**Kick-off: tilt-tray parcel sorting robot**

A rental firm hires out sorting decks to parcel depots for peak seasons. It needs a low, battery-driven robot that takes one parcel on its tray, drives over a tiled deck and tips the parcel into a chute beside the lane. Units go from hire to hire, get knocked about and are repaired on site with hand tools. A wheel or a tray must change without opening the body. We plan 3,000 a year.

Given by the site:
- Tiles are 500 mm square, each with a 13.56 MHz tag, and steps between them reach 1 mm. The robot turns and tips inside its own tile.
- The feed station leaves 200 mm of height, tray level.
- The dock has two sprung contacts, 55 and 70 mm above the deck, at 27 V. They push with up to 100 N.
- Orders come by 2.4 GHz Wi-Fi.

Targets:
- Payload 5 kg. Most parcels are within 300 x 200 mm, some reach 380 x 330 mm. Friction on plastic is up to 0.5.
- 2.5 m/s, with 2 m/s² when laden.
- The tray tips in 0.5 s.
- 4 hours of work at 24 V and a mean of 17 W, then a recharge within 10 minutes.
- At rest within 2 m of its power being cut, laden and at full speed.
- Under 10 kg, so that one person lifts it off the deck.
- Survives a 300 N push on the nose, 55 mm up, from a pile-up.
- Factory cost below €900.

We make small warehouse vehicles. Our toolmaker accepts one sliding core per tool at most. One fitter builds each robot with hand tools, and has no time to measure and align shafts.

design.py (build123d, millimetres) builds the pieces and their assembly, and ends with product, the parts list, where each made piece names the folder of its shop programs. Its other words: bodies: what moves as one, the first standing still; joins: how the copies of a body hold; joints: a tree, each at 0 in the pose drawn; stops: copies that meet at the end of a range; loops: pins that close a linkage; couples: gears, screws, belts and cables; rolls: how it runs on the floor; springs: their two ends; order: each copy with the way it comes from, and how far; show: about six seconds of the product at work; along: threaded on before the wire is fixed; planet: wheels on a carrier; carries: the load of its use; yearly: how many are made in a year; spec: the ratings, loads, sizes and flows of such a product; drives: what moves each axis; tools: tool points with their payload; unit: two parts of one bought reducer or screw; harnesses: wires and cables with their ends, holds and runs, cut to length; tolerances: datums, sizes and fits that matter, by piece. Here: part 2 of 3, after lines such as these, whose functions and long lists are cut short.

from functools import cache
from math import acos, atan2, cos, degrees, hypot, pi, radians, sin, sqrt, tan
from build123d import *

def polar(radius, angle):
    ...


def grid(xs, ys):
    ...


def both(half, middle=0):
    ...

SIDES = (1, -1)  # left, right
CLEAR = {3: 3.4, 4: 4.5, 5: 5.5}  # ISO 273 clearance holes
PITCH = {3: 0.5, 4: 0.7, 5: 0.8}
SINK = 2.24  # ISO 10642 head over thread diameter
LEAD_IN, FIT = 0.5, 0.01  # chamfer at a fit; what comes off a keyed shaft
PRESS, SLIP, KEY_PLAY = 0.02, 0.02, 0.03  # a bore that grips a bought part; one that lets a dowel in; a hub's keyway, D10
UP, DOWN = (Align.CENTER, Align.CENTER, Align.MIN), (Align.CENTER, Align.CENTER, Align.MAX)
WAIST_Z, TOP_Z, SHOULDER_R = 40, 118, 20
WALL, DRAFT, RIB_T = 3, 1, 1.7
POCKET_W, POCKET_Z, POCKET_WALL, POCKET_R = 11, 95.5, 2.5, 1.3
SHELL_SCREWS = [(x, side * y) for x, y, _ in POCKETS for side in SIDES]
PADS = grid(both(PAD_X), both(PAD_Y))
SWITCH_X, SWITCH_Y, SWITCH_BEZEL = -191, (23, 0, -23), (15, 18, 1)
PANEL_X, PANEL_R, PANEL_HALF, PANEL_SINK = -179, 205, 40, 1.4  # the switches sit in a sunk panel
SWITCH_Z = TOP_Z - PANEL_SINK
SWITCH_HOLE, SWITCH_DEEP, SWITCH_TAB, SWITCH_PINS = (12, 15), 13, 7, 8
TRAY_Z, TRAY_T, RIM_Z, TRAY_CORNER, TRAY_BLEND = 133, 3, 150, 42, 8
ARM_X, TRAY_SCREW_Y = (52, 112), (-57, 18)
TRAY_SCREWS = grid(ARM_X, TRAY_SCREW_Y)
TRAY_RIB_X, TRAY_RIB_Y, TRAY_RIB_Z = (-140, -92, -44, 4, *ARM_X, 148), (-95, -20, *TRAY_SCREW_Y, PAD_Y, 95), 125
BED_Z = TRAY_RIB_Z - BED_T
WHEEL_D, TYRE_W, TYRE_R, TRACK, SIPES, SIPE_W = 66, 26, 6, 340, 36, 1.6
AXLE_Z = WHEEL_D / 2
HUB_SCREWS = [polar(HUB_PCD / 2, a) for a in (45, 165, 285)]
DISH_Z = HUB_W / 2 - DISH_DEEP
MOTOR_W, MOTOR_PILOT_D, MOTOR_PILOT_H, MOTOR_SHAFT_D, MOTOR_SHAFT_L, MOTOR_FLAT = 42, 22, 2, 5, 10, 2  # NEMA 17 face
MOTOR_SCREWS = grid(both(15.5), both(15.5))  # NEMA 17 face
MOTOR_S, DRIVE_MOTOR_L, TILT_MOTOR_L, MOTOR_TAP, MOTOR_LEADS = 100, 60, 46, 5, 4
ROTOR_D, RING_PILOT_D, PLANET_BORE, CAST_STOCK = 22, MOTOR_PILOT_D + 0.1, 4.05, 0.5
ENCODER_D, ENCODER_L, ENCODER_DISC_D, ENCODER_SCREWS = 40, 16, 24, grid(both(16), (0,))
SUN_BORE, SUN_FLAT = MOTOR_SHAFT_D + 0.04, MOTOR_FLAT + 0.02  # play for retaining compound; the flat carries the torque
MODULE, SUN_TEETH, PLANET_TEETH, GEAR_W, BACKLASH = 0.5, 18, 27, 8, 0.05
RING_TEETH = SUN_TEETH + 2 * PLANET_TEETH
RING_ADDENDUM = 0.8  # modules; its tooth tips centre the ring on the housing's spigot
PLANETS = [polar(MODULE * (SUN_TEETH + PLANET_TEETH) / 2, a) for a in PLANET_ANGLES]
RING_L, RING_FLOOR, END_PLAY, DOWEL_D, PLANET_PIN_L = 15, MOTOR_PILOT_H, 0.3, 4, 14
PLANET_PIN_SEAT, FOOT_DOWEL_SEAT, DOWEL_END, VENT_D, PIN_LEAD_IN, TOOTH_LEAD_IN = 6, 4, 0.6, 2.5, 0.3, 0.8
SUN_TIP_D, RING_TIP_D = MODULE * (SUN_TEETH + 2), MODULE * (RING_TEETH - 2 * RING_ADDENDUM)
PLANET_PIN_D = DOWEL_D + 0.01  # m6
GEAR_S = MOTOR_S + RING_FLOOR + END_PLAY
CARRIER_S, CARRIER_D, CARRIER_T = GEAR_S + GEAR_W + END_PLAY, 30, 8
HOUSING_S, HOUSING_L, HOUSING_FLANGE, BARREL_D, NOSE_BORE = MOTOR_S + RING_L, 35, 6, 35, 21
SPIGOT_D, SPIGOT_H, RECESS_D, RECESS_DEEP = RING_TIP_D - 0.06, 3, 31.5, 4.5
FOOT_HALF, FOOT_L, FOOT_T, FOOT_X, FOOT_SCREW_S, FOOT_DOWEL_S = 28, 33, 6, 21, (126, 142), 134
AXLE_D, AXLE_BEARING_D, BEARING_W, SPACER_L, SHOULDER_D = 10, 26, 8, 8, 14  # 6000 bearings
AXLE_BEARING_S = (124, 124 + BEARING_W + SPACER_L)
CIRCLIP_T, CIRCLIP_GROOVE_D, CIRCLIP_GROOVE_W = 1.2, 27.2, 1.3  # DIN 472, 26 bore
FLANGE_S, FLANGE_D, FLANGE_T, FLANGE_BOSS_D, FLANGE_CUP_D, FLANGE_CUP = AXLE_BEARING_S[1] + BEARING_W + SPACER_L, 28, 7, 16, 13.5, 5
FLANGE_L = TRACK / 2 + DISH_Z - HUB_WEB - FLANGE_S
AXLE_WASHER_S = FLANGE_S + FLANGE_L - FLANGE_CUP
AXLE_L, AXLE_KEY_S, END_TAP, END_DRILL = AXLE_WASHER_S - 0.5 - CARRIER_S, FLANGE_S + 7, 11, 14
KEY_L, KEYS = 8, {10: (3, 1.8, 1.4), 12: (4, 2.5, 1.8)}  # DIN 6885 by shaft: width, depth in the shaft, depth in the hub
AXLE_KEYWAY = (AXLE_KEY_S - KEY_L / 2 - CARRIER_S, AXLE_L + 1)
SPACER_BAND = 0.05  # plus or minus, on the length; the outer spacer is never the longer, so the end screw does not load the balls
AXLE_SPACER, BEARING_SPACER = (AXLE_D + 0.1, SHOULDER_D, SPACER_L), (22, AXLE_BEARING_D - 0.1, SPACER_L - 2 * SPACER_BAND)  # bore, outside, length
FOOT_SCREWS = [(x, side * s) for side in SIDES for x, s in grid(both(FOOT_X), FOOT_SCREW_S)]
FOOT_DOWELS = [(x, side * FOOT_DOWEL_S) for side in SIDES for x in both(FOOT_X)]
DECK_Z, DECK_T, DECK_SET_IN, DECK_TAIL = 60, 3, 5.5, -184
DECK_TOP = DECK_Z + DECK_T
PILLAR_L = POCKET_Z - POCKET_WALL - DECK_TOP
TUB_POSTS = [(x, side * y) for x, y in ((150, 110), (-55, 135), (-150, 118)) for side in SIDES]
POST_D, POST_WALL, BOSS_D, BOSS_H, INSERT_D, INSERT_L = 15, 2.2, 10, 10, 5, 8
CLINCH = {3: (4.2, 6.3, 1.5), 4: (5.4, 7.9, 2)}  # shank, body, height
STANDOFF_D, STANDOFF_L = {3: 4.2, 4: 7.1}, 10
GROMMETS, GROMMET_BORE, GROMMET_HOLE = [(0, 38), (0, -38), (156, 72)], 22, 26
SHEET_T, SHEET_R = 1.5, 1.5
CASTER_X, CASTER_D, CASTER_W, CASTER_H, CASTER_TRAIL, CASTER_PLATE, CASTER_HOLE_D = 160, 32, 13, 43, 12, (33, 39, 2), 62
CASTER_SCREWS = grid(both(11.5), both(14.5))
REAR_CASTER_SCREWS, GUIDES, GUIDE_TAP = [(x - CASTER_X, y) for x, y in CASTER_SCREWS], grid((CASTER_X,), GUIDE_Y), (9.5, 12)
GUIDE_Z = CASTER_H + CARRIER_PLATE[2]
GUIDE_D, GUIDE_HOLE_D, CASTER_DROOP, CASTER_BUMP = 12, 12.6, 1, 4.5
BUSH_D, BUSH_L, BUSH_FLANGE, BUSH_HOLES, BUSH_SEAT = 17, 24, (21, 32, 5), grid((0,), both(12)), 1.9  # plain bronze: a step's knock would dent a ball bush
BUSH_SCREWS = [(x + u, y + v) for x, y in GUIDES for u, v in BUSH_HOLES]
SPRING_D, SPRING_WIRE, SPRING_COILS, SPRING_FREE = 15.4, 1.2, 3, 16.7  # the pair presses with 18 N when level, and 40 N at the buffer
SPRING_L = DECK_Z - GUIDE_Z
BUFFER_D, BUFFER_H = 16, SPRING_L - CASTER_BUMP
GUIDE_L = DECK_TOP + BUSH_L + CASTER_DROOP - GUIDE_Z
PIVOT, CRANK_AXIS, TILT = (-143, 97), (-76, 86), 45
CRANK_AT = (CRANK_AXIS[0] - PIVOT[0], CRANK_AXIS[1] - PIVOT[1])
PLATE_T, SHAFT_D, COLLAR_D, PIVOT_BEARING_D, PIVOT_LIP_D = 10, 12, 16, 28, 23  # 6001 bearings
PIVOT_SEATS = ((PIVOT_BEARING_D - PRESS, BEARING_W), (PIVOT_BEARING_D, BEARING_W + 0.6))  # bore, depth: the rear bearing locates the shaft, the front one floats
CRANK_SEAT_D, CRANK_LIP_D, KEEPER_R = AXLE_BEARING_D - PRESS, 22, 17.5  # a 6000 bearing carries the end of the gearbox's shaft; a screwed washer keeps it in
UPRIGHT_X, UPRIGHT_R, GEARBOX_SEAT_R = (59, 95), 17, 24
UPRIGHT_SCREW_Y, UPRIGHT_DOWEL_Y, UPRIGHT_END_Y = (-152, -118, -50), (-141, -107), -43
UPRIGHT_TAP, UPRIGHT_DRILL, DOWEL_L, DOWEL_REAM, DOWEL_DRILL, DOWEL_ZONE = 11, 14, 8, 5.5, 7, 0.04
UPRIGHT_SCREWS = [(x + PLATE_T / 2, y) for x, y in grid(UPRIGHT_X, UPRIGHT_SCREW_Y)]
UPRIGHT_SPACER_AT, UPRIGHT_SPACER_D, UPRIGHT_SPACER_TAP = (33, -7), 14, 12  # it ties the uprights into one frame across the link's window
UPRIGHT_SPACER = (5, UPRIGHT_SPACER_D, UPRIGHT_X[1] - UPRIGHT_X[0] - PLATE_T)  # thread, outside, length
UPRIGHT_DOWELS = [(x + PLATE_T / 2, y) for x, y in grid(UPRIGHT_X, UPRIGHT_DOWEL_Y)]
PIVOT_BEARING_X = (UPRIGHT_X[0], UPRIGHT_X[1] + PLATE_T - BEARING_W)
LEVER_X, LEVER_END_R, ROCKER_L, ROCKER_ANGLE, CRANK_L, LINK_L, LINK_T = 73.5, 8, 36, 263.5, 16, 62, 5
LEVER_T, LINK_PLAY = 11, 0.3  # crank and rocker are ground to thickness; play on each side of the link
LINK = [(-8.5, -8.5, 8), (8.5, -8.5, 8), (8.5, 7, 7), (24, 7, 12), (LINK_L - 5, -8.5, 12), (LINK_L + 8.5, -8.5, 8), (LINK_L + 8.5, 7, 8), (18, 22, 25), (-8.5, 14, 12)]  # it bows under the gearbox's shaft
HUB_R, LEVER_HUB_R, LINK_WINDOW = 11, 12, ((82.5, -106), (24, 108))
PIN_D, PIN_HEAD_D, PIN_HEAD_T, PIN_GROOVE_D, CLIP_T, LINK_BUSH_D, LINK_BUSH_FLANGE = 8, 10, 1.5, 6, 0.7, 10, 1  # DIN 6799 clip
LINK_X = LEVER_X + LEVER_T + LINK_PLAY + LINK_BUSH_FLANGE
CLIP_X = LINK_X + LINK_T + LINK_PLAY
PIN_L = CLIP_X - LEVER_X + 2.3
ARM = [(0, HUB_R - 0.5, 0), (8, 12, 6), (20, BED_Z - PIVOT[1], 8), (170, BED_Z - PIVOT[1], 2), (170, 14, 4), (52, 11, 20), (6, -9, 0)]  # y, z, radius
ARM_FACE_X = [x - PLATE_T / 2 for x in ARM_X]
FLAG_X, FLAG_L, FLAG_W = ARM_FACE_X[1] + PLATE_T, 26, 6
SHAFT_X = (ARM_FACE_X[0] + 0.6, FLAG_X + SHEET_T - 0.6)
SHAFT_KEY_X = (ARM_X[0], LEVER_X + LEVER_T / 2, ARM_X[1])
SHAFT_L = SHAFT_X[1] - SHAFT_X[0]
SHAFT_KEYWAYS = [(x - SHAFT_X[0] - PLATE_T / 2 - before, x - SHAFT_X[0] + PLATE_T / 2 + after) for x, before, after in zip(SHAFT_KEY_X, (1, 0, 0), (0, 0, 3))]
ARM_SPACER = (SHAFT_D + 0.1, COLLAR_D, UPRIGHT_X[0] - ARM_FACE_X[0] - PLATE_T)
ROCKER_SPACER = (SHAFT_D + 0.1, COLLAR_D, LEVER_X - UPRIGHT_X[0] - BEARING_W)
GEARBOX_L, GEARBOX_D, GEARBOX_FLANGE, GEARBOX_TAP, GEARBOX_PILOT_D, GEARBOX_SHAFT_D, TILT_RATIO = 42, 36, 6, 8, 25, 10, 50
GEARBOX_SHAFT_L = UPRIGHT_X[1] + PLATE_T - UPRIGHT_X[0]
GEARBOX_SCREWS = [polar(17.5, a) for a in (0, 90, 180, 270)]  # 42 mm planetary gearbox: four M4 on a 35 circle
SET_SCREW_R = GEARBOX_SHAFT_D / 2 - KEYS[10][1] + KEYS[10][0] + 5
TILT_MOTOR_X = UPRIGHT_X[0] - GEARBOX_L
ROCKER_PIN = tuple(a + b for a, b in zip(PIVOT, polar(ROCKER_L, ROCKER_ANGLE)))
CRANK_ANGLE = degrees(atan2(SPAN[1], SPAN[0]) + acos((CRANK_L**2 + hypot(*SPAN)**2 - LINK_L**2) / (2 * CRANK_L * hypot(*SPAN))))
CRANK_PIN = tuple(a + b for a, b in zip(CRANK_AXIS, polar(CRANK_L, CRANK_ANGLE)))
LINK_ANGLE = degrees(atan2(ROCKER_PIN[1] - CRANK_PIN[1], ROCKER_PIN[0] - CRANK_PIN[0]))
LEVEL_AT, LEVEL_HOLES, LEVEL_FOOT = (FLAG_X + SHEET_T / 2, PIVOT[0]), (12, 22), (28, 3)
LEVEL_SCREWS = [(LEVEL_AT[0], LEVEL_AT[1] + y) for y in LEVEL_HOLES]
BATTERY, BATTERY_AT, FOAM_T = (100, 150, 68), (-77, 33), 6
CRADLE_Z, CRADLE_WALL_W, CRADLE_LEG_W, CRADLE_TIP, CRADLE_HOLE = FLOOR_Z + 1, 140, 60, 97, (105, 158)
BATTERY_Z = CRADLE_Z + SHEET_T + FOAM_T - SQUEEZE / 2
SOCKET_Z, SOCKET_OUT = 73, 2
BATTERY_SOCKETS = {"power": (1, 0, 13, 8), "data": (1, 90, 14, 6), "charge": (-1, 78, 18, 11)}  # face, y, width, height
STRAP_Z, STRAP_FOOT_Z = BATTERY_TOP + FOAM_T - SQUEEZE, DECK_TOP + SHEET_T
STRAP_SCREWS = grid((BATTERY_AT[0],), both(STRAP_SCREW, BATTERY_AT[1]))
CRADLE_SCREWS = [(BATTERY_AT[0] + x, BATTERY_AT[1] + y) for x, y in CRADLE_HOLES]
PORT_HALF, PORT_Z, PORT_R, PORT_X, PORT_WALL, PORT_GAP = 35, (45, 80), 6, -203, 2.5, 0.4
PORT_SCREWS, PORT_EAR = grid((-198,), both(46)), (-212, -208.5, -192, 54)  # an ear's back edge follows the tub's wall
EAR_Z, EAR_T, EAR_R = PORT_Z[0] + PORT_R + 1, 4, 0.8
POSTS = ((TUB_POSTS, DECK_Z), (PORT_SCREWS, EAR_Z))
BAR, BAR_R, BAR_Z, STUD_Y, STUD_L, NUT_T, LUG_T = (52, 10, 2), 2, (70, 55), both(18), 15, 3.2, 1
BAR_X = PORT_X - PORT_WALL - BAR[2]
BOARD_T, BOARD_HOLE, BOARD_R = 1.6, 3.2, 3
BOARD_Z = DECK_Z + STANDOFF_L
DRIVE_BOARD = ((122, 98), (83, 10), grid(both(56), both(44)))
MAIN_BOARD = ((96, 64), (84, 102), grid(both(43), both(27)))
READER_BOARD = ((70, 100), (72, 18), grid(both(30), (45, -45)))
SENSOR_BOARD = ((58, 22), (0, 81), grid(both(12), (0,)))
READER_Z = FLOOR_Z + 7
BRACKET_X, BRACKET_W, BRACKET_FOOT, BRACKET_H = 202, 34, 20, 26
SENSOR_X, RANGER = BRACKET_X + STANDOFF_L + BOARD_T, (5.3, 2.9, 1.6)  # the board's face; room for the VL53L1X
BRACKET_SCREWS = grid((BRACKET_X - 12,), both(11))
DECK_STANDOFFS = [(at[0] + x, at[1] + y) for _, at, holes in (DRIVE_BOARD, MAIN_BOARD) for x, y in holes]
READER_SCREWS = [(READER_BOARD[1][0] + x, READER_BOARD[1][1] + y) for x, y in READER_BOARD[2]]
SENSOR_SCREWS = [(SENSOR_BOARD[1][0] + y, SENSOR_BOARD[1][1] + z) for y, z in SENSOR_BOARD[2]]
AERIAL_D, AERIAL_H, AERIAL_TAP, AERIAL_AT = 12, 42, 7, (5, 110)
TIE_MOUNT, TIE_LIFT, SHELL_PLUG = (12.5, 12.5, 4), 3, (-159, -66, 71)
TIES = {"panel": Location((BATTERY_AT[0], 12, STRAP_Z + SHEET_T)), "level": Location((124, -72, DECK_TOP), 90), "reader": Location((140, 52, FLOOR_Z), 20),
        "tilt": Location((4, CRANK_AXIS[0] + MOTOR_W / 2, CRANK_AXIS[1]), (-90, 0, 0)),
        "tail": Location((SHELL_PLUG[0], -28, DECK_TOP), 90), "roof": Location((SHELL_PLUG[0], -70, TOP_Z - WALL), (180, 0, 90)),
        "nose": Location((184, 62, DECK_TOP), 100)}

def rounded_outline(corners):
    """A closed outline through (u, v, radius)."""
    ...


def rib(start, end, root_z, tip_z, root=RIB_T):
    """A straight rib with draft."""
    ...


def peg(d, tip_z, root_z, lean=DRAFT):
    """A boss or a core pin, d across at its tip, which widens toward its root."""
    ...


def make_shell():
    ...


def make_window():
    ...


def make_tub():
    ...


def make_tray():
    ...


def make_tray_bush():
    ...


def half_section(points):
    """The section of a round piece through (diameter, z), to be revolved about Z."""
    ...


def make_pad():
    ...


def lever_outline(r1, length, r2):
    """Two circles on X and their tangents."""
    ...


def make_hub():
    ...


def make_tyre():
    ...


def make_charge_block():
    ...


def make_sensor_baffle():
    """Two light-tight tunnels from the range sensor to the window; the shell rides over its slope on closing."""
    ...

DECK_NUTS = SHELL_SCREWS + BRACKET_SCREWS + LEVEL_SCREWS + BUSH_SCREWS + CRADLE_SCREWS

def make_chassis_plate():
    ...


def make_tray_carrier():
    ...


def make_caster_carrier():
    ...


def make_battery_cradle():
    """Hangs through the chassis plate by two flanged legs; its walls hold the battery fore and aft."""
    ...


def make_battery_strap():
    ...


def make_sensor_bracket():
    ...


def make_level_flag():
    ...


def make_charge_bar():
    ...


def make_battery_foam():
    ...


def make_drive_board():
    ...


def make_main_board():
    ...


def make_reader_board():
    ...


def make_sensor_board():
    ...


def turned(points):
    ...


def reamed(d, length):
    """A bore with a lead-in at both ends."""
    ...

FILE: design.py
def pin_seat(deep):
    """A dowel's hole, from z = 0 downward: lead-in, press fit, a shoulder to stop on, and a vent."""
    d = DOWEL_D - PRESS
    return turned([(0, 0), (d + 2 * PIN_LEAD_IN, 0), (d, -PIN_LEAD_IN), (d, DOWEL_END - deep), (d - 0.2, DOWEL_END - deep), (d - 0.2, -deep),
                   (VENT_D, -deep), (VENT_D, -deep - 3), (0, -deep - 3)])


def tooth_outline(teeth, tip, root, thicker):
    """Involute teeth of 20 degrees, the first on X; tip and root in modules from the pitch circle."""
    pitch = MODULE * teeth / 2
    base, outer, inner = pitch * cos(radians(20)), pitch + tip * MODULE, pitch - root * MODULE
    involute = lambda r: tan(acos(base / r)) - acos(base / r) if r > base else 0
    half = lambda r: degrees((pi * MODULE / 2 + thicker) / (2 * pitch) + involute(pitch) - involute(r))
    start = max(base, inner)
    with BuildSketch() as outline:
        with BuildLine(mode=Mode.PRIVATE) as tooth:
            for way in SIDES:
                ThreePointArc([polar(r, way * half(r)) for r in (start, pitch, outer)])
                if start > inner:
                    Line(polar(inner, way * half(inner)), polar(start, way * half(start)))
            ThreePointArc([polar(outer, k * half(outer)) for k in (-1, 0, 1)])
            ThreePointArc([polar(inner, a) for a in (half(inner), 180 / teeth, 360 / teeth - half(inner))])
        make_face([edge.rotate(Axis.Z, 360 * k / teeth) for k in range(teeth) for edge in tooth.edges()])
    return outline.sketch


def motor_outline():
    with BuildSketch() as square:
        RectangleRounded(MOTOR_W, MOTOR_W, 5)
    return square.sketch


def flatted(d, flat):
    with BuildSketch() as section:
        Circle(d / 2)
        with Locations((flat, 0)):
            Rectangle(d, d, align=(Align.MIN, Align.CENTER), mode=Mode.SUBTRACT)
    return section.sketch


def sun_profile():
    return [(SUN_TIP_D, 0), (SUN_TIP_D, GEAR_W - TOOTH_LEAD_IN), (SUN_TIP_D - 2 * TOOTH_LEAD_IN, GEAR_W)]


def make_sun_gear():
    with BuildPart() as sun:
        with BuildSketch():
            add(tooth_outline(SUN_TEETH, 1, 1.25, -BACKLASH))
            add(flatted(SUN_BORE, SUN_FLAT), mode=Mode.SUBTRACT)
        extrude(amount=GEAR_W)
        nose, z = sun_profile()[-1]
        revolve(half_section([(nose, z), (nose + 4, z - 2), (nose + 4, z)]), Axis.Z, mode=Mode.SUBTRACT)
    return sun.part


def make_planet_gear():
    with BuildPart() as planet:
        with BuildSketch():
            add(tooth_outline(PLANET_TEETH, 1, 1.25, -BACKLASH))
        extrude(amount=GEAR_W)
        Hole(PLANET_BORE / 2)
    return planet.part


def ring_teeth():
    return tooth_outline(RING_TEETH, 1.2, RING_ADDENDUM, BACKLASH)


def make_ring_gear():
    with BuildPart() as ring:
        extrude(motor_outline(), RING_L)
        with BuildSketch(Plane.XY.offset(RING_FLOOR)):
            add(ring_teeth())
        extrude(amount=RING_L, mode=Mode.SUBTRACT)
        mouth = RING_TIP_D + 2 * TOOTH_LEAD_IN
        revolve(half_section([(0, RING_L), (mouth, RING_L), (mouth - 4, RING_L - 2), (0, RING_L - 2)]), Axis.Z, mode=Mode.SUBTRACT)
        Hole(RING_PILOT_D / 2)
        with Locations(MOTOR_SCREWS):
            Hole(CLEAR[3] / 2)
    return ring.part


def housing_casting(stock):
    """Flange, barrel and foot as they leave the die: Z along the axle, Y up; the parting is the flange's face."""
    top, half = DECK_Z - AXLE_Z, MOTOR_W / 2
    with BuildPart() as casting:
        with BuildSketch(Plane.XY.offset(-stock)):
            add(rounded_outline([(-half, -half, 5), (half, -half, 5), (half, top - 2, 0), (-half, top - 2, 0)]))
        extrude(amount=HOUSING_FLANGE + stock, taper=2)
        with BuildSketch(Plane.XY.offset(-stock)):
            with Locations((0, top - FOOT_T / 2 + 0.4)):
                RectangleRounded(2 * FOOT_HALF, FOOT_T + 1.2, 1)
        extrude(amount=FOOT_L + stock, taper=DRAFT)
        add(peg(BARREL_D - 2, HOUSING_L, 0, 2))
        add(rib((0, 0), (0, top - 2), 0, FOOT_L - 2, 4))
        add(peg(SPIGOT_D + 2 * stock, -SPIGOT_H - stock, 0, 3))
    return casting.part


def make_drive_housing():
    top, seat = DECK_Z - AXLE_Z, AXLE_BEARING_S[0] - HOUSING_S
    floor = AXLE_BEARING_S[1] + BEARING_W - HOUSING_S
    on_foot = lambda *places: [Plane((x, top, s - HOUSING_S), z_dir=(0, 1, 0)) for x, s in grid(both(FOOT_X), places)]
    with BuildPart() as housing:
        add(housing_casting(CAST_STOCK))
        # machined: foot, flange face with its spigot, carrier recess, circlip groove, bearing bore
        split(bisect_by=Plane.ZX.offset(top), keep=Keep.BOTTOM)
        split(bisect_by=Plane.XY)
        revolve(half_section([(0, 0), (SPIGOT_D, 0), (SPIGOT_D, LEAD_IN - SPIGOT_H), (SPIGOT_D - 2 * LEAD_IN, -SPIGOT_H), (0, -SPIGOT_H)]), Axis.Z)
        revolve(half_section([(0, -SPIGOT_H), (RECESS_D, -SPIGOT_H), (RECESS_D, RECESS_DEEP), (AXLE_BEARING_D + 1, RECESS_DEEP), (AXLE_BEARING_D, RECESS_DEEP + LEAD_IN),
                              (AXLE_BEARING_D, seat - CIRCLIP_GROOVE_W), (CIRCLIP_GROOVE_D, seat - CIRCLIP_GROOVE_W), (CIRCLIP_GROOVE_D, seat), (AXLE_BEARING_D, seat),
                              (AXLE_BEARING_D, floor), (NOSE_BORE, floor), (NOSE_BORE, HOUSING_L), (0, HOUSING_L)]), Axis.Z, mode=Mode.SUBTRACT)
        with Locations(MOTOR_SCREWS):
            Hole(CLEAR[3] / 2)
        with Locations(on_foot(*FOOT_SCREW_S)):
            Hole(4 / 2, FOOT_T + 2)
        with Locations(on_foot(FOOT_DOWEL_S)):
            add(pin_seat(FOOT_DOWEL_SEAT), mode=Mode.SUBTRACT)
    return housing.part


def keyway(shaft_d, z0, z1):
    """A DIN 6885 keyway on the +X side of a shaft, between the centres of its round ends."""
    width, deep, _ = KEYS[shaft_d]
    with BuildPart() as way:
        with BuildSketch(Plane.YZ.offset(shaft_d / 2 - deep)):
            with Locations((0, (z0 + z1) / 2)):
                SlotCenterToCenter(z1 - z0, width, rotation=90)
        extrude(amount=2 * deep)
    return way.part


def keyed_bore(d, length):
    width, _, deep = KEYS[d]
    with BuildPart() as bore:
        add(reamed(d, length))
        Box(d / 2 + deep, width + KEY_PLAY, length, align=(Align.MIN, Align.CENTER, Align.MIN))
    return bore.part


def tapped(d, thread, drilled):
    """A blind tapped hole, from z = 0 downward."""
    core = d - PITCH[d]
    return turned([(0, 0), (d, 0), (d, -thread), (core, -thread), (core, -drilled), (0, -drilled - 0.3 * core)])


def axle_profile():
    d, shoulder = AXLE_D - FIT, AXLE_BEARING_S[0] - CARRIER_S
    return [(CARRIER_D, 0), (CARRIER_D, CARRIER_T), (SHOULDER_D, CARRIER_T), (SHOULDER_D, shoulder), (d, shoulder), (d, AXLE_L - LEAD_IN), (d - 1, AXLE_L)]


def make_axle():
    """Its head is the planet carrier."""
    with BuildPart() as axle:
        revolve(half_section([(0, 0), *axle_profile(), (0, AXLE_L)]), Axis.Z)
        with Locations([Plane((x, y, 0), z_dir=(0, 0, -1)) for x, y in PLANETS]):
            add(pin_seat(PLANET_PIN_SEAT), mode=Mode.SUBTRACT)
        add(keyway(AXLE_D, *AXLE_KEYWAY), mode=Mode.SUBTRACT)
        with Locations((0, 0, AXLE_L)):
            add(tapped(4, END_TAP, END_DRILL), mode=Mode.SUBTRACT)
    return axle.part


def flange_profile():
    d, neck = FLANGE_D - 0.05, FLANGE_L - FLANGE_T
    return [(FLANGE_BOSS_D - 1, 0), (FLANGE_BOSS_D, LEAD_IN), (FLANGE_BOSS_D, neck), (d, neck), (d, FLANGE_L - LEAD_IN), (d - 1, FLANGE_L)]


def make_wheel_flange():
    with BuildPart() as flange:
        revolve(half_section([(0, 0), *flange_profile(), (0, FLANGE_L)]), Axis.Z)
        add(keyed_bore(AXLE_D, FLANGE_L), mode=Mode.SUBTRACT)
        with Locations((0, 0, FLANGE_L)):
            Hole(FLANGE_CUP_D / 2, FLANGE_CUP)
        with Locations([(x, y, FLANGE_L) for x, y in HUB_SCREWS]):
            Hole(3 / 2, FLANGE_T)
    return flange.part


def sleeve(bore, d, length):
    with BuildPart() as tube:
        Cylinder(d / 2, length, align=UP)
        Hole(bore / 2)
    return tube.part


def make_axle_spacer():
    return sleeve(*AXLE_SPACER)


def make_bearing_spacer():
    return sleeve(*BEARING_SPACER)


def guide_profile():
    return [(GUIDE_D - 1, 0), (GUIDE_D, LEAD_IN), (GUIDE_D, GUIDE_L - LEAD_IN), (GUIDE_D - 1, GUIDE_L)]


def make_guide_post():
    with BuildPart() as post:
        revolve(half_section([(0, 0), *guide_profile(), (0, GUIDE_L)]), Axis.Z)
        with Locations(Plane.XY.offset(GUIDE_L), Plane.YX):
            add(tapped(4, *GUIDE_TAP), mode=Mode.SUBTRACT)
    return post.part


def make_guide_bush():
    width, length, thick = BUSH_FLANGE
    with BuildPart() as bush:
        Cylinder(length / 2, thick, align=UP)
        Box(width, length, thick, align=UP, mode=Mode.INTERSECT)
        Cylinder(BUSH_D / 2, BUSH_L, align=UP)
        add(reamed(GUIDE_D + 0.08, BUSH_L), mode=Mode.SUBTRACT)  # D10, so that two posts run free
        with Locations([(x, y, thick) for x, y in BUSH_HOLES]):
            CounterBoreHole(CLEAR[3] / 2, 3, thick - BUSH_SEAT)
    return bush.part


def make_caster_spring():
    return sleeve(SPRING_D - 2 * SPRING_WIRE, SPRING_D, SPRING_L)


# ================================================================ tilt unit: a piece's X is the robot's Y, its Y is up

def upright_blank(stock=0):
    foot, end, r = DECK_TOP - PIVOT[1] - stock, UPRIGHT_END_Y - PIVOT[0], UPRIGHT_R
    return rounded_outline([(-r, foot, 0), (end, foot, 0), (end, r - 4, GEARBOX_SEAT_R), (r, r, 0), (-r, r, r - 0.5)])


def upright(k):
    """The rear one (0) has its bearing in the face z = 0, the front one (1) in the other."""
    base = lambda ys: [Plane((y - PIVOT[0], DECK_TOP - PIVOT[1], PLATE_T / 2), z_dir=(0, -1, 0)) for y in ys]
    seat, deep = PIVOT_SEATS[k]
    outer_face = Plane.XY.offset(PLATE_T) if k else Plane.YX
    with BuildPart() as plate:
        extrude(upright_blank(), PLATE_T, dir=(0, 0, 1))
        Hole(PIVOT_LIP_D / 2)
        with Locations(outer_face):
            CounterSinkHole(seat / 2, seat / 2 + LEAD_IN, deep, 90)
        with Locations(UPRIGHT_SPACER_AT), Locations(outer_face):
            CounterSinkHole(CLEAR[5] / 2, SINK * 5 / 2, PLATE_T, 90)
        with Locations(base(UPRIGHT_SCREW_Y)):
            add(tapped(5, UPRIGHT_TAP, UPRIGHT_DRILL), mode=Mode.SUBTRACT)
        with Locations(base(UPRIGHT_DOWEL_Y)):
            add(turned([(0, 0), (DOWEL_D - PRESS, 0), (DOWEL_D - PRESS, -DOWEL_REAM), (DOWEL_D - 0.2, -DOWEL_REAM), (DOWEL_D - 0.2, -DOWEL_DRILL), (0, -DOWEL_DRILL - 1.14)]), mode=Mode.SUBTRACT)
    return plate.part


def make_rear_upright():
    with BuildPart() as plate:
        add(upright(0))
        with Locations(CRANK_AT):
            with Locations(Plane.YX):
                CounterSinkHole(GEARBOX_PILOT_D / 2, GEARBOX_PILOT_D / 2 + LEAD_IN, PLATE_T, 90)
            with Locations(GEARBOX_SCREWS):
                Hole(CLEAR[4] / 2)
    return plate.part


def make_front_upright():
    with BuildPart() as plate:
        add(upright(1))
        with Locations((*CRANK_AT, PLATE_T)):
            Hole(CRANK_LIP_D / 2)
            CounterSinkHole(CRANK_SEAT_D / 2, CRANK_SEAT_D / 2 + LEAD_IN, BEARING_W, 90)
            with Locations((KEEPER_R, 0)):
                Hole(4 / 2)
    return plate.part


def make_upright_spacer():
    tap, d, length = UPRIGHT_SPACER
    with BuildPart() as spacer:
        add(sleeve(tap - PITCH[tap], d, length))
        with Locations(Plane.XY.offset(length), Plane.YX):
            Hole(tap / 2, UPRIGHT_SPACER_TAP)
    return spacer.part


def shaft_profile():
    d, (z0, z1) = SHAFT_D - FIT, (x - SHAFT_X[0] for x in (LEVER_X + LEVER_T, UPRIGHT_X[1] + PLATE_T - BEARING_W))
    return [(d - 1, 0), (d, LEAD_IN), (d, z0), (COLLAR_D, z0), (COLLAR_D, z1), (d, z1), (d, SHAFT_L - LEAD_IN), (d - 1, SHAFT_L)]


def make_pivot_shaft():
    with BuildPart() as shaft:
        revolve(half_section([(0, 0), *shaft_profile(), (0, SHAFT_L)]), Axis.Z)
        add([keyway(SHAFT_D, *ends) for ends in SHAFT_KEYWAYS], mode=Mode.SUBTRACT)
        with Locations(Plane.XY.offset(SHAFT_L), Plane.YX):
            add(tapped(4, END_TAP, END_DRILL), mode=Mode.SUBTRACT)
    return shaft.part


def make_arm_spacer():
    return sleeve(*ARM_SPACER)


def make_rocker_spacer():
    return sleeve(*ROCKER_SPACER)


def arm_blank():
    with BuildSketch() as blank:
        add(rounded_outline(ARM))
        Circle(HUB_R)
    return blank.sketch


def make_tray_arm():
    with BuildPart() as arm:
        extrude(arm_blank(), PLATE_T, dir=(0, 0, 1))
        add(keyed_bore(SHAFT_D, PLATE_T), mode=Mode.SUBTRACT)
        with Locations([Plane((y - PIVOT[0], BED_Z - PIVOT[1], PLATE_T / 2), z_dir=(0, 1, 0)) for y in TRAY_SCREW_Y]):
            Hole(5 / 2)
    return arm.part


def lever_blank(length, angle):
    return lever_outline(LEVER_HUB_R, length, LEVER_END_R).rotate(Axis.Z, angle)


def lever(shaft_d, length, angle):
    with BuildPart() as arm:
        extrude(lever_blank(length, angle), LEVER_T, dir=(0, 0, 1))
        add(keyed_bore(shaft_d, LEVER_T), mode=Mode.SUBTRACT)
        with Locations(Plane((*polar(length, angle), 0), z_dir=(0, 0, -1))):
            CounterSinkHole(PIN_D / 2, PIN_D / 2 + PIN_LEAD_IN, LEVER_T, 90)
    return arm.part


def make_rocker():
    return lever(SHAFT_D, ROCKER_L, ROCKER_ANGLE)


def make_crank():
    with BuildPart() as crank:
        add(lever(GEARBOX_SHAFT_D, CRANK_L, 180))
        with Locations(Plane((LEVER_HUB_R, 0, LEVER_T / 2), z_dir=(1, 0, 0))):  # set screw over the key
            Hole(4 / 2, LEVER_HUB_R)
    return crank.part

def link_blank():
    return rounded_outline(LINK)


def make_link():
    with BuildPart() as link:
        extrude(link_blank(), LINK_T, dir=(0, 0, 1))
        with Locations([Plane((x, 0, 0), z_dir=(0, 0, -1)) for x in (0, LINK_L)]):
            CounterSinkHole(LINK_BUSH_D / 2, LINK_BUSH_D / 2 + LEAD_IN, LINK_T, 90)
    return link.part


def pin_profile():
    tight, running = PIN_D + 0.04, PIN_D - 0.04
    return [(PIN_HEAD_D, -PIN_HEAD_T), (PIN_HEAD_D, 0), (tight, 0), (tight, LEVER_T - 1), (running, LEVER_T - 0.5), (running, PIN_L - LEAD_IN), (running - 1, PIN_L)]


def make_link_pin():
    with BuildPart() as pin:
        revolve(half_section([(0, -PIN_HEAD_T), *pin_profile(), (0, PIN_L)]), Axis.Z)
        with Locations((0, 0, CLIP_X - LEVER_X)):
            add(sleeve(PIN_GROOVE_D, PIN_HEAD_D, CLIP_T + 0.05), mode=Mode.SUBTRACT)
    return pin.part


# ================================================================ bought parts

def screw(head, d, length):
    """ISO 4762 cap, ISO 7380 button, ISO 10642 countersunk, ISO 4026 set or pan head screw."""
    shank = [(0, -length), (0.8 * d, -length), (d, 0.1 * d - length)]
    top = {"cap": [(d, 0), (1.5 * d + 1, 0), (1.5 * d + 1, 0.9 * d), (1.5 * d + 0.5, d), (0, d)],
           "button": [(d, 0), (1.9 * d, 0), (1.9 * d, 0.1 * d), (1.5 * d, 0.35 * d), (0.8 * d, 0.55 * d), (0, 0.55 * d)],
           "pan": [(d, 0), (1.9 * d, 0), (1.9 * d, 0.45 * d), (1.2 * d, 0.8 * d), (0, 0.8 * d)],
           "sunk": [(d, (1 - SINK) * d / 2), (SINK * d, 0), (0, 0)],
           "set": [(d, 0), (0, 0)]}[head]
    with BuildPart() as part:
        revolve(half_section(shank + top), Axis.Z)
        with BuildSketch(Plane.XY.offset(top[-1][1])):
            RegularPolygon({"cap": 0.4, "set": 0.25}.get(head, 0.31) * d, 6, major_radius=False)
        extrude(amount=-0.4 * d, mode=Mode.SUBTRACT)
    return part.part


def make_nut():
    with BuildPart() as nut:
        with BuildSketch():
            RegularPolygon(7 / 2, 6, major_radius=False)
        extrude(amount=NUT_T)
        Hole(4 / 2)
    return nut.part


def make_pillar():
    with BuildPart() as pillar:
        with BuildSketch():
            RegularPolygon(5.5 / 2, 6, major_radius=False)
        extrude(amount=PILLAR_L)
        Cylinder(3 / 2, 6, align=DOWN)
        with Locations((0, 0, PILLAR_L)):
            Hole(3 / 2, 8)
    return pillar.part


def clinch_nut(d):
    shank, body, height = CLINCH[d]
    return turned([(d, -0.9), (shank, -0.9), (shank, 0), (body, 0), (body, height), (d, height)])


def dowel(length, d=DOWEL_D):
    return turned([(0, 0), (d - 0.8, 0), (d, DOWEL_END), (d, length - DOWEL_END), (d - 0.8, length), (0, length)])


def key(shaft_d, length=KEY_L):
    width, deep, _ = KEYS[shaft_d]
    with BuildPart() as bar:
        with Locations((shaft_d / 2 - deep + width / 2, 0)):
            Box(width, width, length)
        chamfer(bar.edges().filter_by(Axis.X), PIN_LEAD_IN)
    return bar.part


def block(length, width, height, radius):
    with BuildPart() as part:
        with BuildSketch():
            RectangleRounded(length, width, radius)
        extrude(amount=height)
    return part.part


def open_ring(bore, d, thickness, gap):
    with BuildPart() as clip:
        add(sleeve(bore, d, thickness))
        with Locations((d / 2, 0)):
            Box(d, gap, thickness, align=UP, mode=Mode.SUBTRACT)
    return clip.part


def motor_stator(length):
    """Face at z = 0, leads toward +Y."""
    with BuildPart() as stator:
        extrude(motor_outline(), -length)
        with Locations((0, 0, 11 - length)):  # the laminations show between the end bells
            add(sleeve(MOTOR_W + 8, 2 * MOTOR_W, length - 21), mode=Mode.SUBTRACT)
        Cylinder(MOTOR_PILOT_D / 2, MOTOR_PILOT_H, align=UP)
        Hole(MOTOR_SHAFT_D / 2 + 0.03)
        with Locations((0, 0, -9)):
            Cylinder(ROTOR_D / 2 + 0.4, length - 18, align=DOWN, mode=Mode.SUBTRACT)
        with Locations(MOTOR_SCREWS):
            Hole(3 / 2, MOTOR_TAP)
        with Locations([(x, y, -length) for x, y in ENCODER_SCREWS]):
            Cylinder(3 / 2, MOTOR_TAP, align=UP, mode=Mode.SUBTRACT)
    return stator.part


def motor_rotor(length):
    tail, d = -length - 10, MOTOR_SHAFT_D
    with BuildPart() as rotor:
        revolve(half_section([(0, tail), (d, tail), (d, 9.2 - length), (ROTOR_D, 9.2 - length), (ROTOR_D, -9.2), (d, -9.2), (d, GEAR_S - MOTOR_S), (0, GEAR_S - MOTOR_S)]), Axis.Z)
        extrude(flatted(d, MOTOR_FLAT), MOTOR_SHAFT_L)
    return rotor.part


def make_encoder():
    with BuildPart() as cap:
        Cylinder(ENCODER_D / 2, ENCODER_L, align=DOWN)
        fillet(cap.edges().sort_by(Axis.Z)[0], 1)
        Hole(ENCODER_DISC_D / 2 + 0.5, ENCODER_L - 5)
        with Locations(ENCODER_SCREWS):
            Hole(CLEAR[3] / 2)
    return cap.part


def make_encoder_disc():
    return turned([(MOTOR_SHAFT_D, -1), (10, -1), (10, -7), (ENCODER_DISC_D, -7), (ENCODER_DISC_D, -8), (MOTOR_SHAFT_D, -8)])


def make_gearbox_case():
    """Output face at z = 0; the square flange at the other end takes the motor."""
    with BuildPart() as case:
        revolve(half_section([(0, 2), (GEARBOX_PILOT_D - 0.04, 2), (GEARBOX_PILOT_D - 0.04, 0), (MOTOR_W, 0), (MOTOR_W, -10), (GEARBOX_D, -10), (GEARBOX_D, -GEARBOX_L), (0, -GEARBOX_L)]), Axis.Z)
        with BuildSketch(Plane.XY.offset(-GEARBOX_L)):
            add(motor_outline())
        extrude(amount=GEARBOX_FLANGE)
        revolve(half_section([(0, 2), (GEARBOX_SHAFT_D + 0.04, 2), (GEARBOX_SHAFT_D + 0.04, -14), (30, -14), (30, 5 - GEARBOX_L), (RING_PILOT_D, 5 - GEARBOX_L),
                              (RING_PILOT_D, -GEARBOX_L), (0, -GEARBOX_L)]), Axis.Z, mode=Mode.SUBTRACT)
        with Locations(GEARBOX_SCREWS):
            Hole(4 / 2, GEARBOX_TAP)
        with Locations(MOTOR_SCREWS):
            CounterBoreHole(CLEAR[3] / 2, 3.2, GEARBOX_L - GEARBOX_FLANGE)
    return case.part


def make_gearbox_output():
    end, d = GEARBOX_SHAFT_L, GEARBOX_SHAFT_D - FIT
    with BuildPart() as output:
        revolve(half_section([(0, 11.5 - GEARBOX_L), (10.2, 11.5 - GEARBOX_L), (10.2, 5.2 - GEARBOX_L), (29, 5.2 - GEARBOX_L), (29, -14.1),
                              (d, -14.1), (d, end - LEAD_IN), (d - 1, end), (0, end)]), Axis.Z)
        add(keyway(GEARBOX_SHAFT_D, *both(-KEY_L / 2, SHAFT_KEY_X[1] - UPRIGHT_X[0])), mode=Mode.SUBTRACT)
    return output.part


def make_gearbox_pinion():
    with BuildPart() as pinion:
        with BuildSketch():
            Circle(MOTOR_SHAFT_D)
            add(flatted(MOTOR_SHAFT_D, MOTOR_FLAT), mode=Mode.SUBTRACT)
        extrude(amount=GEAR_W)
    return pinion.part


def make_caster_plate():
    """The caster's plate and fork have their origin on the floor, under the swivel."""
    with BuildPart() as plate:
        with Locations((0, 0, CASTER_H - CASTER_PLATE[2])):
            add(block(*CASTER_PLATE, 4))
            Cylinder(12, 3, align=DOWN)
        with Locations((0, 0, CASTER_H)):
            CounterBoreHole(4.05, 6.2, 2)
        with Locations(CASTER_SCREWS):
            Hole(CLEAR[4] / 2)
    return plate.part


def make_caster_fork():
    top, hub = CASTER_H - 5.05, CASTER_D / 2
    with BuildPart() as fork:
        with BuildSketch(Plane.XZ):
            add(rounded_outline([(9, top, 0), (-9, top, 0), (-CASTER_TRAIL - 6, hub - 5, 4), (4 - CASTER_TRAIL, hub - 5, 4)]))
        extrude(amount=CASTER_W / 2 + 2.3, both=True)
        with Locations((0, 0, top - 2.5)):
            Box(60, CASTER_W + 0.6, 40, align=DOWN, mode=Mode.SUBTRACT)
        revolve(half_section([(0, top - 2.5), (26, top - 2.5), (26, top), (8, top), (8, CASTER_H - 1.95), (12, CASTER_H - 1.95), (12, CASTER_H - 0.6), (0, CASTER_H - 0.6)]), Axis.Z)
        with Locations((-CASTER_TRAIL, 0, hub)):
            Cylinder(2.5, CASTER_W + 7, rotation=(90, 0, 0))
    return fork.part


def make_caster_wheel():
    with BuildPart() as wheel:
        Cylinder(CASTER_D / 2, CASTER_W)
        fillet(wheel.edges().filter_by(GeomType.CIRCLE), 3)
        Hole(2.55)
    return wheel.part


def make_battery():
    with BuildPart() as pack:
        add(block(*BATTERY, 4))
        fillet(pack.faces().sort_by(Axis.Z)[-1].edges(), 2)
        for face, y, width, height in BATTERY_SOCKETS.values():
            with BuildSketch(Plane((face * BATTERY[0] / 2, y - BATTERY_AT[1], SOCKET_Z - BATTERY_Z), x_dir=(0, 1, 0), z_dir=(face, 0, 0))):
                RectangleRounded(width, height, 1)
            extrude(amount=SOCKET_OUT)
    return pack.part


def make_switch():
    with BuildPart() as switch:
        add(block(*SWITCH_BEZEL, 1))
        add(block(SWITCH_HOLE[0] - 1, SWITCH_HOLE[1] - 1, SWITCH_BEZEL[2] + 0.8, 1))
        Box(*SWITCH_HOLE, SWITCH_DEEP, align=DOWN)
        with BuildSketch(Plane.YZ):  # snap wings
            half, under = SWITCH_HOLE[1] / 2, PANEL_SINK - WALL
            Polygon((-half, under - 6), (half, under - 6), (half + 0.6, under), (-half - 0.6, under), align=None)
        extrude(amount=3, both=True)
        with Locations([(0, y, -SWITCH_DEEP) for y in both(SWITCH_PINS / 2)]):  # 4.8 mm tabs
            Box(4.8, 0.8, SWITCH_TAB, align=DOWN)
    return switch.part


def make_level_sensor():
    with BuildPart() as sensor:
        Box(13.6, 7, 15.5, align=UP)
        with Locations((0, 0, 6)):
            Box(5, 7, 10, align=UP, mode=Mode.SUBTRACT)
        Box(13.6, *LEVEL_FOOT, align=(Align.CENTER, Align.MIN, Align.MIN))
        with Locations(grid((0,), LEVEL_HOLES)):
            Hole(CLEAR[3] / 2)
    return sensor.part


def make_grommet():
    lip = GROMMET_HOLE + 4
    with BuildPart() as grommet:
        revolve(half_section([(GROMMET_BORE, -2), (lip, -2), (lip, 0), (GROMMET_HOLE, 0), (GROMMET_HOLE, DECK_T), (lip, DECK_T), (lip, DECK_T + 2), (GROMMET_BORE, DECK_T + 2)]), Axis.Z)
        levels = grommet.edges().filter_by(GeomType.CIRCLE).group_by(Axis.Z)
        fillet(levels[0] + levels[-1], 1.2)
    return grommet.part


def make_tie_mount():
    with BuildPart() as mount:
        add(block(*TIE_MOUNT[:2], 1.2, 1))
        Box(7, 5, TIE_MOUNT[2], align=UP)
        with Locations((0, 0, 1.2)):
            Box(4, 5, 1.6, align=UP, mode=Mode.SUBTRACT)
    return mount.part


def make_link_bush():
    tight = LINK_BUSH_D + 0.06
    return turned([(PIN_D, -LINK_BUSH_FLANGE), (15, -LINK_BUSH_FLANGE), (15, 0), (tight, 0), (tight, LINK_T - LEAD_IN), (tight - 0.6, LINK_T), (PIN_D, LINK_T)])


def make_aerial():
    return turned([(0, AERIAL_TAP), (3, AERIAL_TAP), (3, 0), (AERIAL_D, 0), (AERIAL_D, 10), (9, 12), (8, AERIAL_H - 1), (6, AERIAL_H), (0, AERIAL_H)])


# ================================================================ assembly

def on_axles(*distances, spots=((0, 0),), flip=False):
    """Places on the left and then the right axle: Z outward, Y up."""
    return [Plane((0, side * s, AXLE_Z), x_dir=(-side, 0, 0), z_dir=(0, side, 0)).location * Pos(*spot) * Rot(180 * flip, 0, 0)
            for side in SIDES for s in distances for spot in spots]


def across(x, at=PIVOT, turn=0, flip=False):
    """A place with Z forward, X to the left and Y up."""
    return Plane.YZ.offset(x).location * Pos(*at) * Rot(0, 0, turn) * Rot(180 * flip, 0, 0)


def level(z, spots, flip=False):
    return [Location((x, y, z), (180 * flip, 0, 0)) for x, y in spots]


def copies(piece, places):
    return [place * piece for place in places]


MOTOR_TAILS = on_axles(MOTOR_S - DRIVE_MOTOR_L) + [across(TILT_MOTOR_X - TILT_MOTOR_L, CRANK_AXIS)]
KEEPER = across(UPRIGHT_X[1] + PLATE_T, CRANK_AXIS) * Pos(KEEPER_R, 0)
CASTERS = grid(both(CASTER_X), (0,))
STUDS = [(y, z) for z in BAR_Z for y in STUD_Y]
WASHER_T = {"shell": 0.5, "small": 0.8, "axle": 1.6, "shaft": 3}
LUG_X = PORT_X + WASHER_T["small"] + NUT_T

if __name__ == "__main__":
    m3, m4, switch = screw("button", 3, 8), screw("button", 4, 10), make_switch()
    outer_6000, inner_6000 = sleeve(15.7, AXLE_BEARING_D, BEARING_W), sleeve(AXLE_D, 15.1, BEARING_W)
    assembly = Compound(children=[
        Location() * make_tub(),  # Tub-1
        Location() * make_shell(),  # Shell-1
        Location() * make_window(),  # Window-1
        Location() * make_tray(),  # Tray-1
        Location((0, 0, BED_Z)) * make_tray_carrier(),  # Tray carrier-1
        *copies(make_tray_bush(), level(TRAY_RIB_Z, TRAY_SCREWS)),  # Tray bush
        *copies(screw("sunk", 5, 20), level(TRAY_Z, TRAY_SCREWS)),  # Tray screw
        *copies(sleeve(3.2, 7, WASHER_T["shell"]), level(POCKET_Z, SHELL_SCREWS)),  # Shell washer
        *copies(screw("cap", 3, 8), level(POCKET_Z + WASHER_T["shell"], SHELL_SCREWS)),  # Shell screw
        *copies(make_pad(), [Location((x, y, TOP_Z), 0 if x > 0 else 180) for x, y in PADS]),  # Tray pad
        Location((SWITCH_X, SWITCH_Y[0], SWITCH_Z)) * switch,  # Main switch-1
        Location((SWITCH_X, SWITCH_Y[1], SWITCH_Z)) * switch,  # Stop switch-1
        Location((SWITCH_X, SWITCH_Y[2], SWITCH_Z)) * switch,  # Mode switch-1
        Location((*AERIAL_AT, DECK_TOP)) * make_aerial(),  # Aerial-1
        Location((*AERIAL_AT, DECK_Z), (180, 0, 0)) * m3,  # Aerial screw-1

        Location((0, 0, DECK_Z)) * make_chassis_plate(),  # Chassis plate-1
        *copies(turned([(4, 0), (INSERT_D, 0), (INSERT_D, -INSERT_L), (4, -INSERT_L)]), [p for spots, top in POSTS for p in level(top, spots)]),  # Insert
        *copies(m4, level(DECK_TOP, TUB_POSTS)),  # Chassis screw
        *copies(clinch_nut(3), level(DECK_Z, DECK_NUTS, flip=True)),  # Clinch nut M3
        *copies(clinch_nut(4), level(DECK_Z, STRAP_SCREWS, flip=True)),  # Clinch nut M4
        *copies(make_pillar(), level(DECK_TOP, SHELL_SCREWS)),  # Shell pillar
        *copies(make_grommet(), level(DECK_Z, GROMMETS)),  # Grommet
        *copies(make_tie_mount(), TIES.values()),  # Tie mount
        *copies(dowel(DOWEL_L), level(DECK_Z - FOOT_DOWEL_SEAT, FOOT_DOWELS) + level(DECK_Z, UPRIGHT_DOWELS)),  # Dowel

        *copies(make_drive_housing(), on_axles(HOUSING_S)),  # Drive housing
        *copies(m4, level(DECK_TOP, FOOT_SCREWS)),  # Housing screw
        *copies(outer_6000, on_axles(*AXLE_BEARING_S)),  # Axle bearing outer
        *copies(inner_6000, on_axles(*AXLE_BEARING_S)),  # Axle bearing inner
        *copies(make_bearing_spacer(), on_axles(AXLE_BEARING_S[0] + BEARING_W)),  # Bearing spacer
        *copies(make_axle_spacer(), on_axles(*(s + BEARING_W for s in AXLE_BEARING_S))),  # Axle spacer
        *copies(open_ring(22, CIRCLIP_GROOVE_D, CIRCLIP_T, 6), on_axles(AXLE_BEARING_S[0] - CIRCLIP_T)),  # Circlip
        *copies(make_axle(), on_axles(CARRIER_S)),  # Axle
        *copies(dowel(PLANET_PIN_L, PLANET_PIN_D), on_axles(CARRIER_S + PLANET_PIN_SEAT - PLANET_PIN_L, spots=PLANETS)),  # Planet pin
        *copies(make_planet_gear(), on_axles(GEAR_S, spots=PLANETS)),  # Planet gear
        *copies(make_ring_gear(), on_axles(MOTOR_S)),  # Ring gear
        *copies(make_sun_gear(), on_axles(GEAR_S)),  # Sun gear
        *copies(motor_stator(DRIVE_MOTOR_L), on_axles(MOTOR_S)),  # Drive motor stator
        *copies(motor_rotor(DRIVE_MOTOR_L), on_axles(MOTOR_S)),  # Drive motor rotor
        *copies(screw("cap", 3, 25), on_axles(HOUSING_S + HOUSING_FLANGE, spots=MOTOR_SCREWS)),  # Drive motor screw
        *copies(make_encoder(), MOTOR_TAILS),  # Encoder
        *copies(make_encoder_disc(), MOTOR_TAILS),  # Encoder disc
        *copies(screw("button", 3, 20), [tail * p for tail in MOTOR_TAILS for p in level(-ENCODER_L, ENCODER_SCREWS, flip=True)]),  # Encoder screw
        *copies(key(AXLE_D), on_axles(AXLE_KEY_S) + [across(SHAFT_KEY_X[1], CRANK_AXIS, CRANK_ANGLE + 180)]),  # Key 3 mm
        *copies(make_wheel_flange(), on_axles(FLANGE_S)),  # Wheel flange
        *copies(sleeve(4.3, 12, WASHER_T["axle"]), on_axles(AXLE_WASHER_S)),  # End washer
        *copies(m4, on_axles(AXLE_WASHER_S + WASHER_T["axle"]) + level(GUIDE_Z + GUIDE_L + WASHER_T["shaft"], GUIDES)),  # End screw
        *copies(make_hub(), on_axles(TRACK / 2)),  # Wheel hub
        *copies(make_tyre(), on_axles(TRACK / 2)),  # Tyre
        *copies(screw("sunk", 3, 10), on_axles(TRACK / 2 + DISH_Z, spots=HUB_SCREWS)),  # Hub screw

        *copies(make_caster_plate(), level(0, CASTERS)),  # Caster plate
        *copies(make_caster_fork(), level(0, CASTERS)),  # Caster fork
        *copies(make_caster_wheel(), [Location((x - CASTER_TRAIL, 0, CASTER_D / 2), (90, 0, 0)) for x, _ in CASTERS]),  # Caster wheel
        *copies(screw("button", 4, 6), [Pos(x, 0) * p for x, _ in CASTERS for p in level(CASTER_H - CASTER_PLATE[2], CASTER_SCREWS, flip=True)]),  # Caster screw
        *copies(sleeve(4, STANDOFF_D[4], DECK_TOP - CASTER_H), level(DECK_TOP, REAR_CASTER_SCREWS, flip=True)),  # Caster standoff
        Location((CASTER_X, 0, CASTER_H)) * make_caster_carrier(),  # Caster carrier-1
        *copies(make_guide_post(), level(GUIDE_Z, GUIDES)),  # Guide post
        *copies(m4, level(CASTER_H, GUIDES, flip=True)),  # Post screw
        *copies(make_guide_bush(), level(DECK_TOP, GUIDES)),  # Guide bush
        *copies(screw("cap", 3, 8), level(DECK_TOP + BUSH_SEAT, BUSH_SCREWS)),  # Bush screw
        Location((CASTER_X, 0, DECK_Z)) * turned([(0, 0), (BUFFER_D, 0), (BUFFER_D - 2.5, -BUFFER_H), (0, -BUFFER_H)]),  # Caster buffer-1
        *copies(make_caster_spring(), level(GUIDE_Z, GUIDES)),  # Caster spring

        across(UPRIGHT_X[0]) * make_rear_upright(),  # Rear upright-1
        across(UPRIGHT_X[1]) * make_front_upright(),  # Front upright-1
        *copies(screw("button", 5, 12), level(DECK_Z, UPRIGHT_SCREWS, flip=True)),  # Upright screw
        across(UPRIGHT_X[0] + PLATE_T) * Pos(*UPRIGHT_SPACER_AT) * make_upright_spacer(),  # Upright spacer-1
        *copies(screw("sunk", 5, 20), [across(x) * Pos(*UPRIGHT_SPACER_AT) * Rot(turn, 0, 0) for x, turn in ((UPRIGHT_X[0], 180), (UPRIGHT_X[1] + PLATE_T, 0))]),  # Spacer screw
        *copies(sleeve(17.7, PIVOT_BEARING_D, BEARING_W), map(across, PIVOT_BEARING_X)),  # Pivot bearing outer
        *copies(sleeve(SHAFT_D, 17.1, BEARING_W), map(across, PIVOT_BEARING_X)),  # Pivot bearing inner
        across(PIVOT_BEARING_X[1], CRANK_AXIS) * outer_6000,  # Crank bearing outer-1
        across(PIVOT_BEARING_X[1], CRANK_AXIS) * inner_6000,  # Crank bearing inner-1
        KEEPER * sleeve(4.3, 12, WASHER_T["axle"]),  # Keeper washer-1
        KEEPER * Pos(0, 0, WASHER_T["axle"]) * m4,  # Keeper screw-1
        across(SHAFT_X[0]) * make_pivot_shaft(),  # Pivot shaft-1
        *copies(key(SHAFT_D, PLATE_T), map(across, SHAFT_KEY_X)),  # Key 4 mm
        across(UPRIGHT_X[0] + BEARING_W) * make_rocker_spacer(),  # Rocker spacer-1
        *copies(make_arm_spacer(), map(across, (ARM_FACE_X[0] + PLATE_T, UPRIGHT_X[1] + PLATE_T))),  # Arm spacer
        *copies(make_tray_arm(), map(across, ARM_FACE_X)),  # Tray arm
        across(FLAG_X) * make_level_flag(),  # Level flag-1
        *copies(sleeve(4.3, COLLAR_D, WASHER_T["shaft"]), [across(ARM_FACE_X[0], flip=True), across(FLAG_X + SHEET_T), *level(GUIDE_Z + GUIDE_L, GUIDES)]),  # Shaft washer
        *copies(m4, [across(ARM_FACE_X[0] - WASHER_T["shaft"], flip=True), across(FLAG_X + SHEET_T + WASHER_T["shaft"])]),  # Shaft screw
        across(LEVER_X) * make_rocker(),  # Rocker-1
        across(LEVER_X, CRANK_AXIS, CRANK_ANGLE + 180) * make_crank(),  # Crank-1
        across(SHAFT_KEY_X[1], CRANK_AXIS, CRANK_ANGLE + 180) * Location((SET_SCREW_R, 0, 0), (0, 90, 0)) * screw("set", 4, 5),  # Set screw-1
        across(LINK_X, CRANK_PIN, LINK_ANGLE) * make_link(),  # Link-1
        *copies(make_link_pin(), [across(LEVER_X, at) for at in (CRANK_PIN, ROCKER_PIN)]),  # Link pin
        *copies(make_link_bush(), [across(LINK_X, at) for at in (CRANK_PIN, ROCKER_PIN)]),  # Link bush
        *copies(open_ring(PIN_GROOVE_D, 12, CLIP_T, 5.3), [across(CLIP_X, at, 90) for at in (CRANK_PIN, ROCKER_PIN)]),  # E-clip
        across(UPRIGHT_X[0], CRANK_AXIS) * make_gearbox_case(),  # Tilt gearbox case-1
        across(UPRIGHT_X[0], CRANK_AXIS, CRANK_ANGLE + 180) * make_gearbox_output(),  # Tilt gearbox output-1
        across(TILT_MOTOR_X + GEAR_S - MOTOR_S, CRANK_AXIS) * make_gearbox_pinion(),  # Tilt gearbox pinion-1
        *copies(screw("button", 4, 16), [across(UPRIGHT_X[0] + PLATE_T, CRANK_AXIS) * Pos(*spot) for spot in GEARBOX_SCREWS]),  # Gearbox screw
        across(TILT_MOTOR_X, CRANK_AXIS) * motor_stator(TILT_MOTOR_L),  # Tilt motor stator-1
        across(TILT_MOTOR_X, CRANK_AXIS) * motor_rotor(TILT_MOTOR_L),  # Tilt motor rotor-1
        *copies(screw("cap", 3, 10), [across(TILT_MOTOR_X + GEARBOX_FLANGE, CRANK_AXIS) * Pos(*spot) for spot in MOTOR_SCREWS]),  # Tilt motor screw
        Location((*LEVEL_AT, DECK_TOP)) * make_level_sensor(),  # Level sensor-1
        *copies(m3, level(DECK_TOP + LEVEL_FOOT[1], LEVEL_SCREWS)),  # Sensor screw

        Location((*BATTERY_AT, CRADLE_Z)) * make_battery_cradle(),  # Battery cradle-1
        *copies(m3, level(STRAP_FOOT_Z, CRADLE_SCREWS)),  # Cradle screw
        Location((*BATTERY_AT, BATTERY_Z)) * make_battery(),  # Battery-1
        *copies(make_battery_foam(), level(CRADLE_Z + SHEET_T, grid(both(30, BATTERY_AT[0]), (BATTERY_AT[1],))) + level(STRAP_Z - FOAM_T, [BATTERY_AT])),  # Battery foam
        Location((*BATTERY_AT, STRAP_FOOT_Z), 90) * make_battery_strap(),  # Battery strap-1
        *copies(m4, level(STRAP_FOOT_Z + SHEET_T, STRAP_SCREWS)),  # Strap screw
        Location() * make_charge_block(),  # Charge block-1
        *copies(m4, level(EAR_Z + EAR_T, PORT_SCREWS)),  # Block screw
        *copies(make_charge_bar(), [across(BAR_X, (0, z)) for z in BAR_Z]),  # Charge bar
        *copies(turned([(0, 0), (4, 0), (4, STUD_L), (0, STUD_L)]), [across(BAR_X, at) for at in STUDS]),  # Bar stud
        *copies(sleeve(4.3, 9, WASHER_T["small"]), [across(PORT_X, at) for at in STUDS]),  # Bar washer
        *copies(make_nut(), [across(PORT_X + WASHER_T["small"], at) for at in STUDS]),  # Bar nut
        *copies(make_nut(), [across(LUG_X + LUG_T, at) for at in STUDS[::2]]),  # Lug nut

        Location((*DRIVE_BOARD[1], BOARD_Z)) * make_drive_board(),  # Drive board-1
        Location((*MAIN_BOARD[1], BOARD_Z)) * make_main_board(),  # Main board-1
        Location((*READER_BOARD[1], READER_Z)) * make_reader_board(),  # Reader board-1
        across(BRACKET_X + STANDOFF_L, SENSOR_BOARD[1]) * make_sensor_board(),  # Sensor board-1

        across(SENSOR_X, SENSOR_BOARD[1]) * make_sensor_baffle(),  # Sensor baffle-1
        Location((BRACKET_X, 0, DECK_TOP)) * make_sensor_bracket(),  # Sensor bracket-1
        *copies(m3, level(DECK_TOP + SHEET_T, BRACKET_SCREWS)),  # Bracket screw
        *copies(sleeve(3, STANDOFF_D[3], STANDOFF_L), level(DECK_Z, DECK_STANDOFFS) + [across(BRACKET_X, at) for at in SENSOR_SCREWS]),  # Board standoff
        *copies(m3, level(BOARD_Z + BOARD_T, DECK_STANDOFFS) + [across(SENSOR_X, at) for at in SENSOR_SCREWS]),  # Board screw
        *copies(screw("pan", 2.9, 8), level(READER_Z + BOARD_T, READER_SCREWS)),  # Reader screw
    ])


# ================================================================ product

def some(name, first, last=None):
    return [f"{name}-{n}" for n in range(first, (last or first) + 1)]


def share(name, k, count=1):
    """The copies of a piece that belong to unit k (0, 1, ...), of which each unit has so many."""
    return some(name, k * count + 1, (k + 1) * count)


def made(name, material, finish, **more):
    return {name: {"folder": name.lower().replace(" ", "_"), "material": material, "finish": finish, **more}}


def bought(what, *names, **more):
    return {name: {"bought": what, **more} for name in names}


def thread(d, start, end, male=False):
    return {"male": male, "d": d, "pitch": PITCH[d], "from": start, "to": end}


def motor(name, what, length, grams):
    holes = [thread(3, (x, y, 0), (x, y, -MOTOR_TAP)) for x, y in MOTOR_SCREWS] + [thread(3, (x, y, -length), (x, y, MOTOR_TAP - length)) for x, y in ENCODER_SCREWS]
    return {**bought(what, f"{name} stator", finish="black paint", material="steel", grams=grams[0], threads=holes),
            **bought(what, f"{name} rotor", finish="steel", material="steel", grams=grams[1])}


def bearing(what, grams, *names):
    return {f"{name} bearing {ring}": {"bought": what, "finish": "steel", "material": "bearing steel 100Cr6", "grams": mass} for name in names for ring, mass in zip(("outer", "inner"), grams)}


def close_length(bore, d, length):
    r = (bore + d) / 4
    return {"general": "ISO 2768-mK", "datums": [(r, 0, 0)], "features": [{"at": (r, 0, length), "place": SPACER_BAND}]}
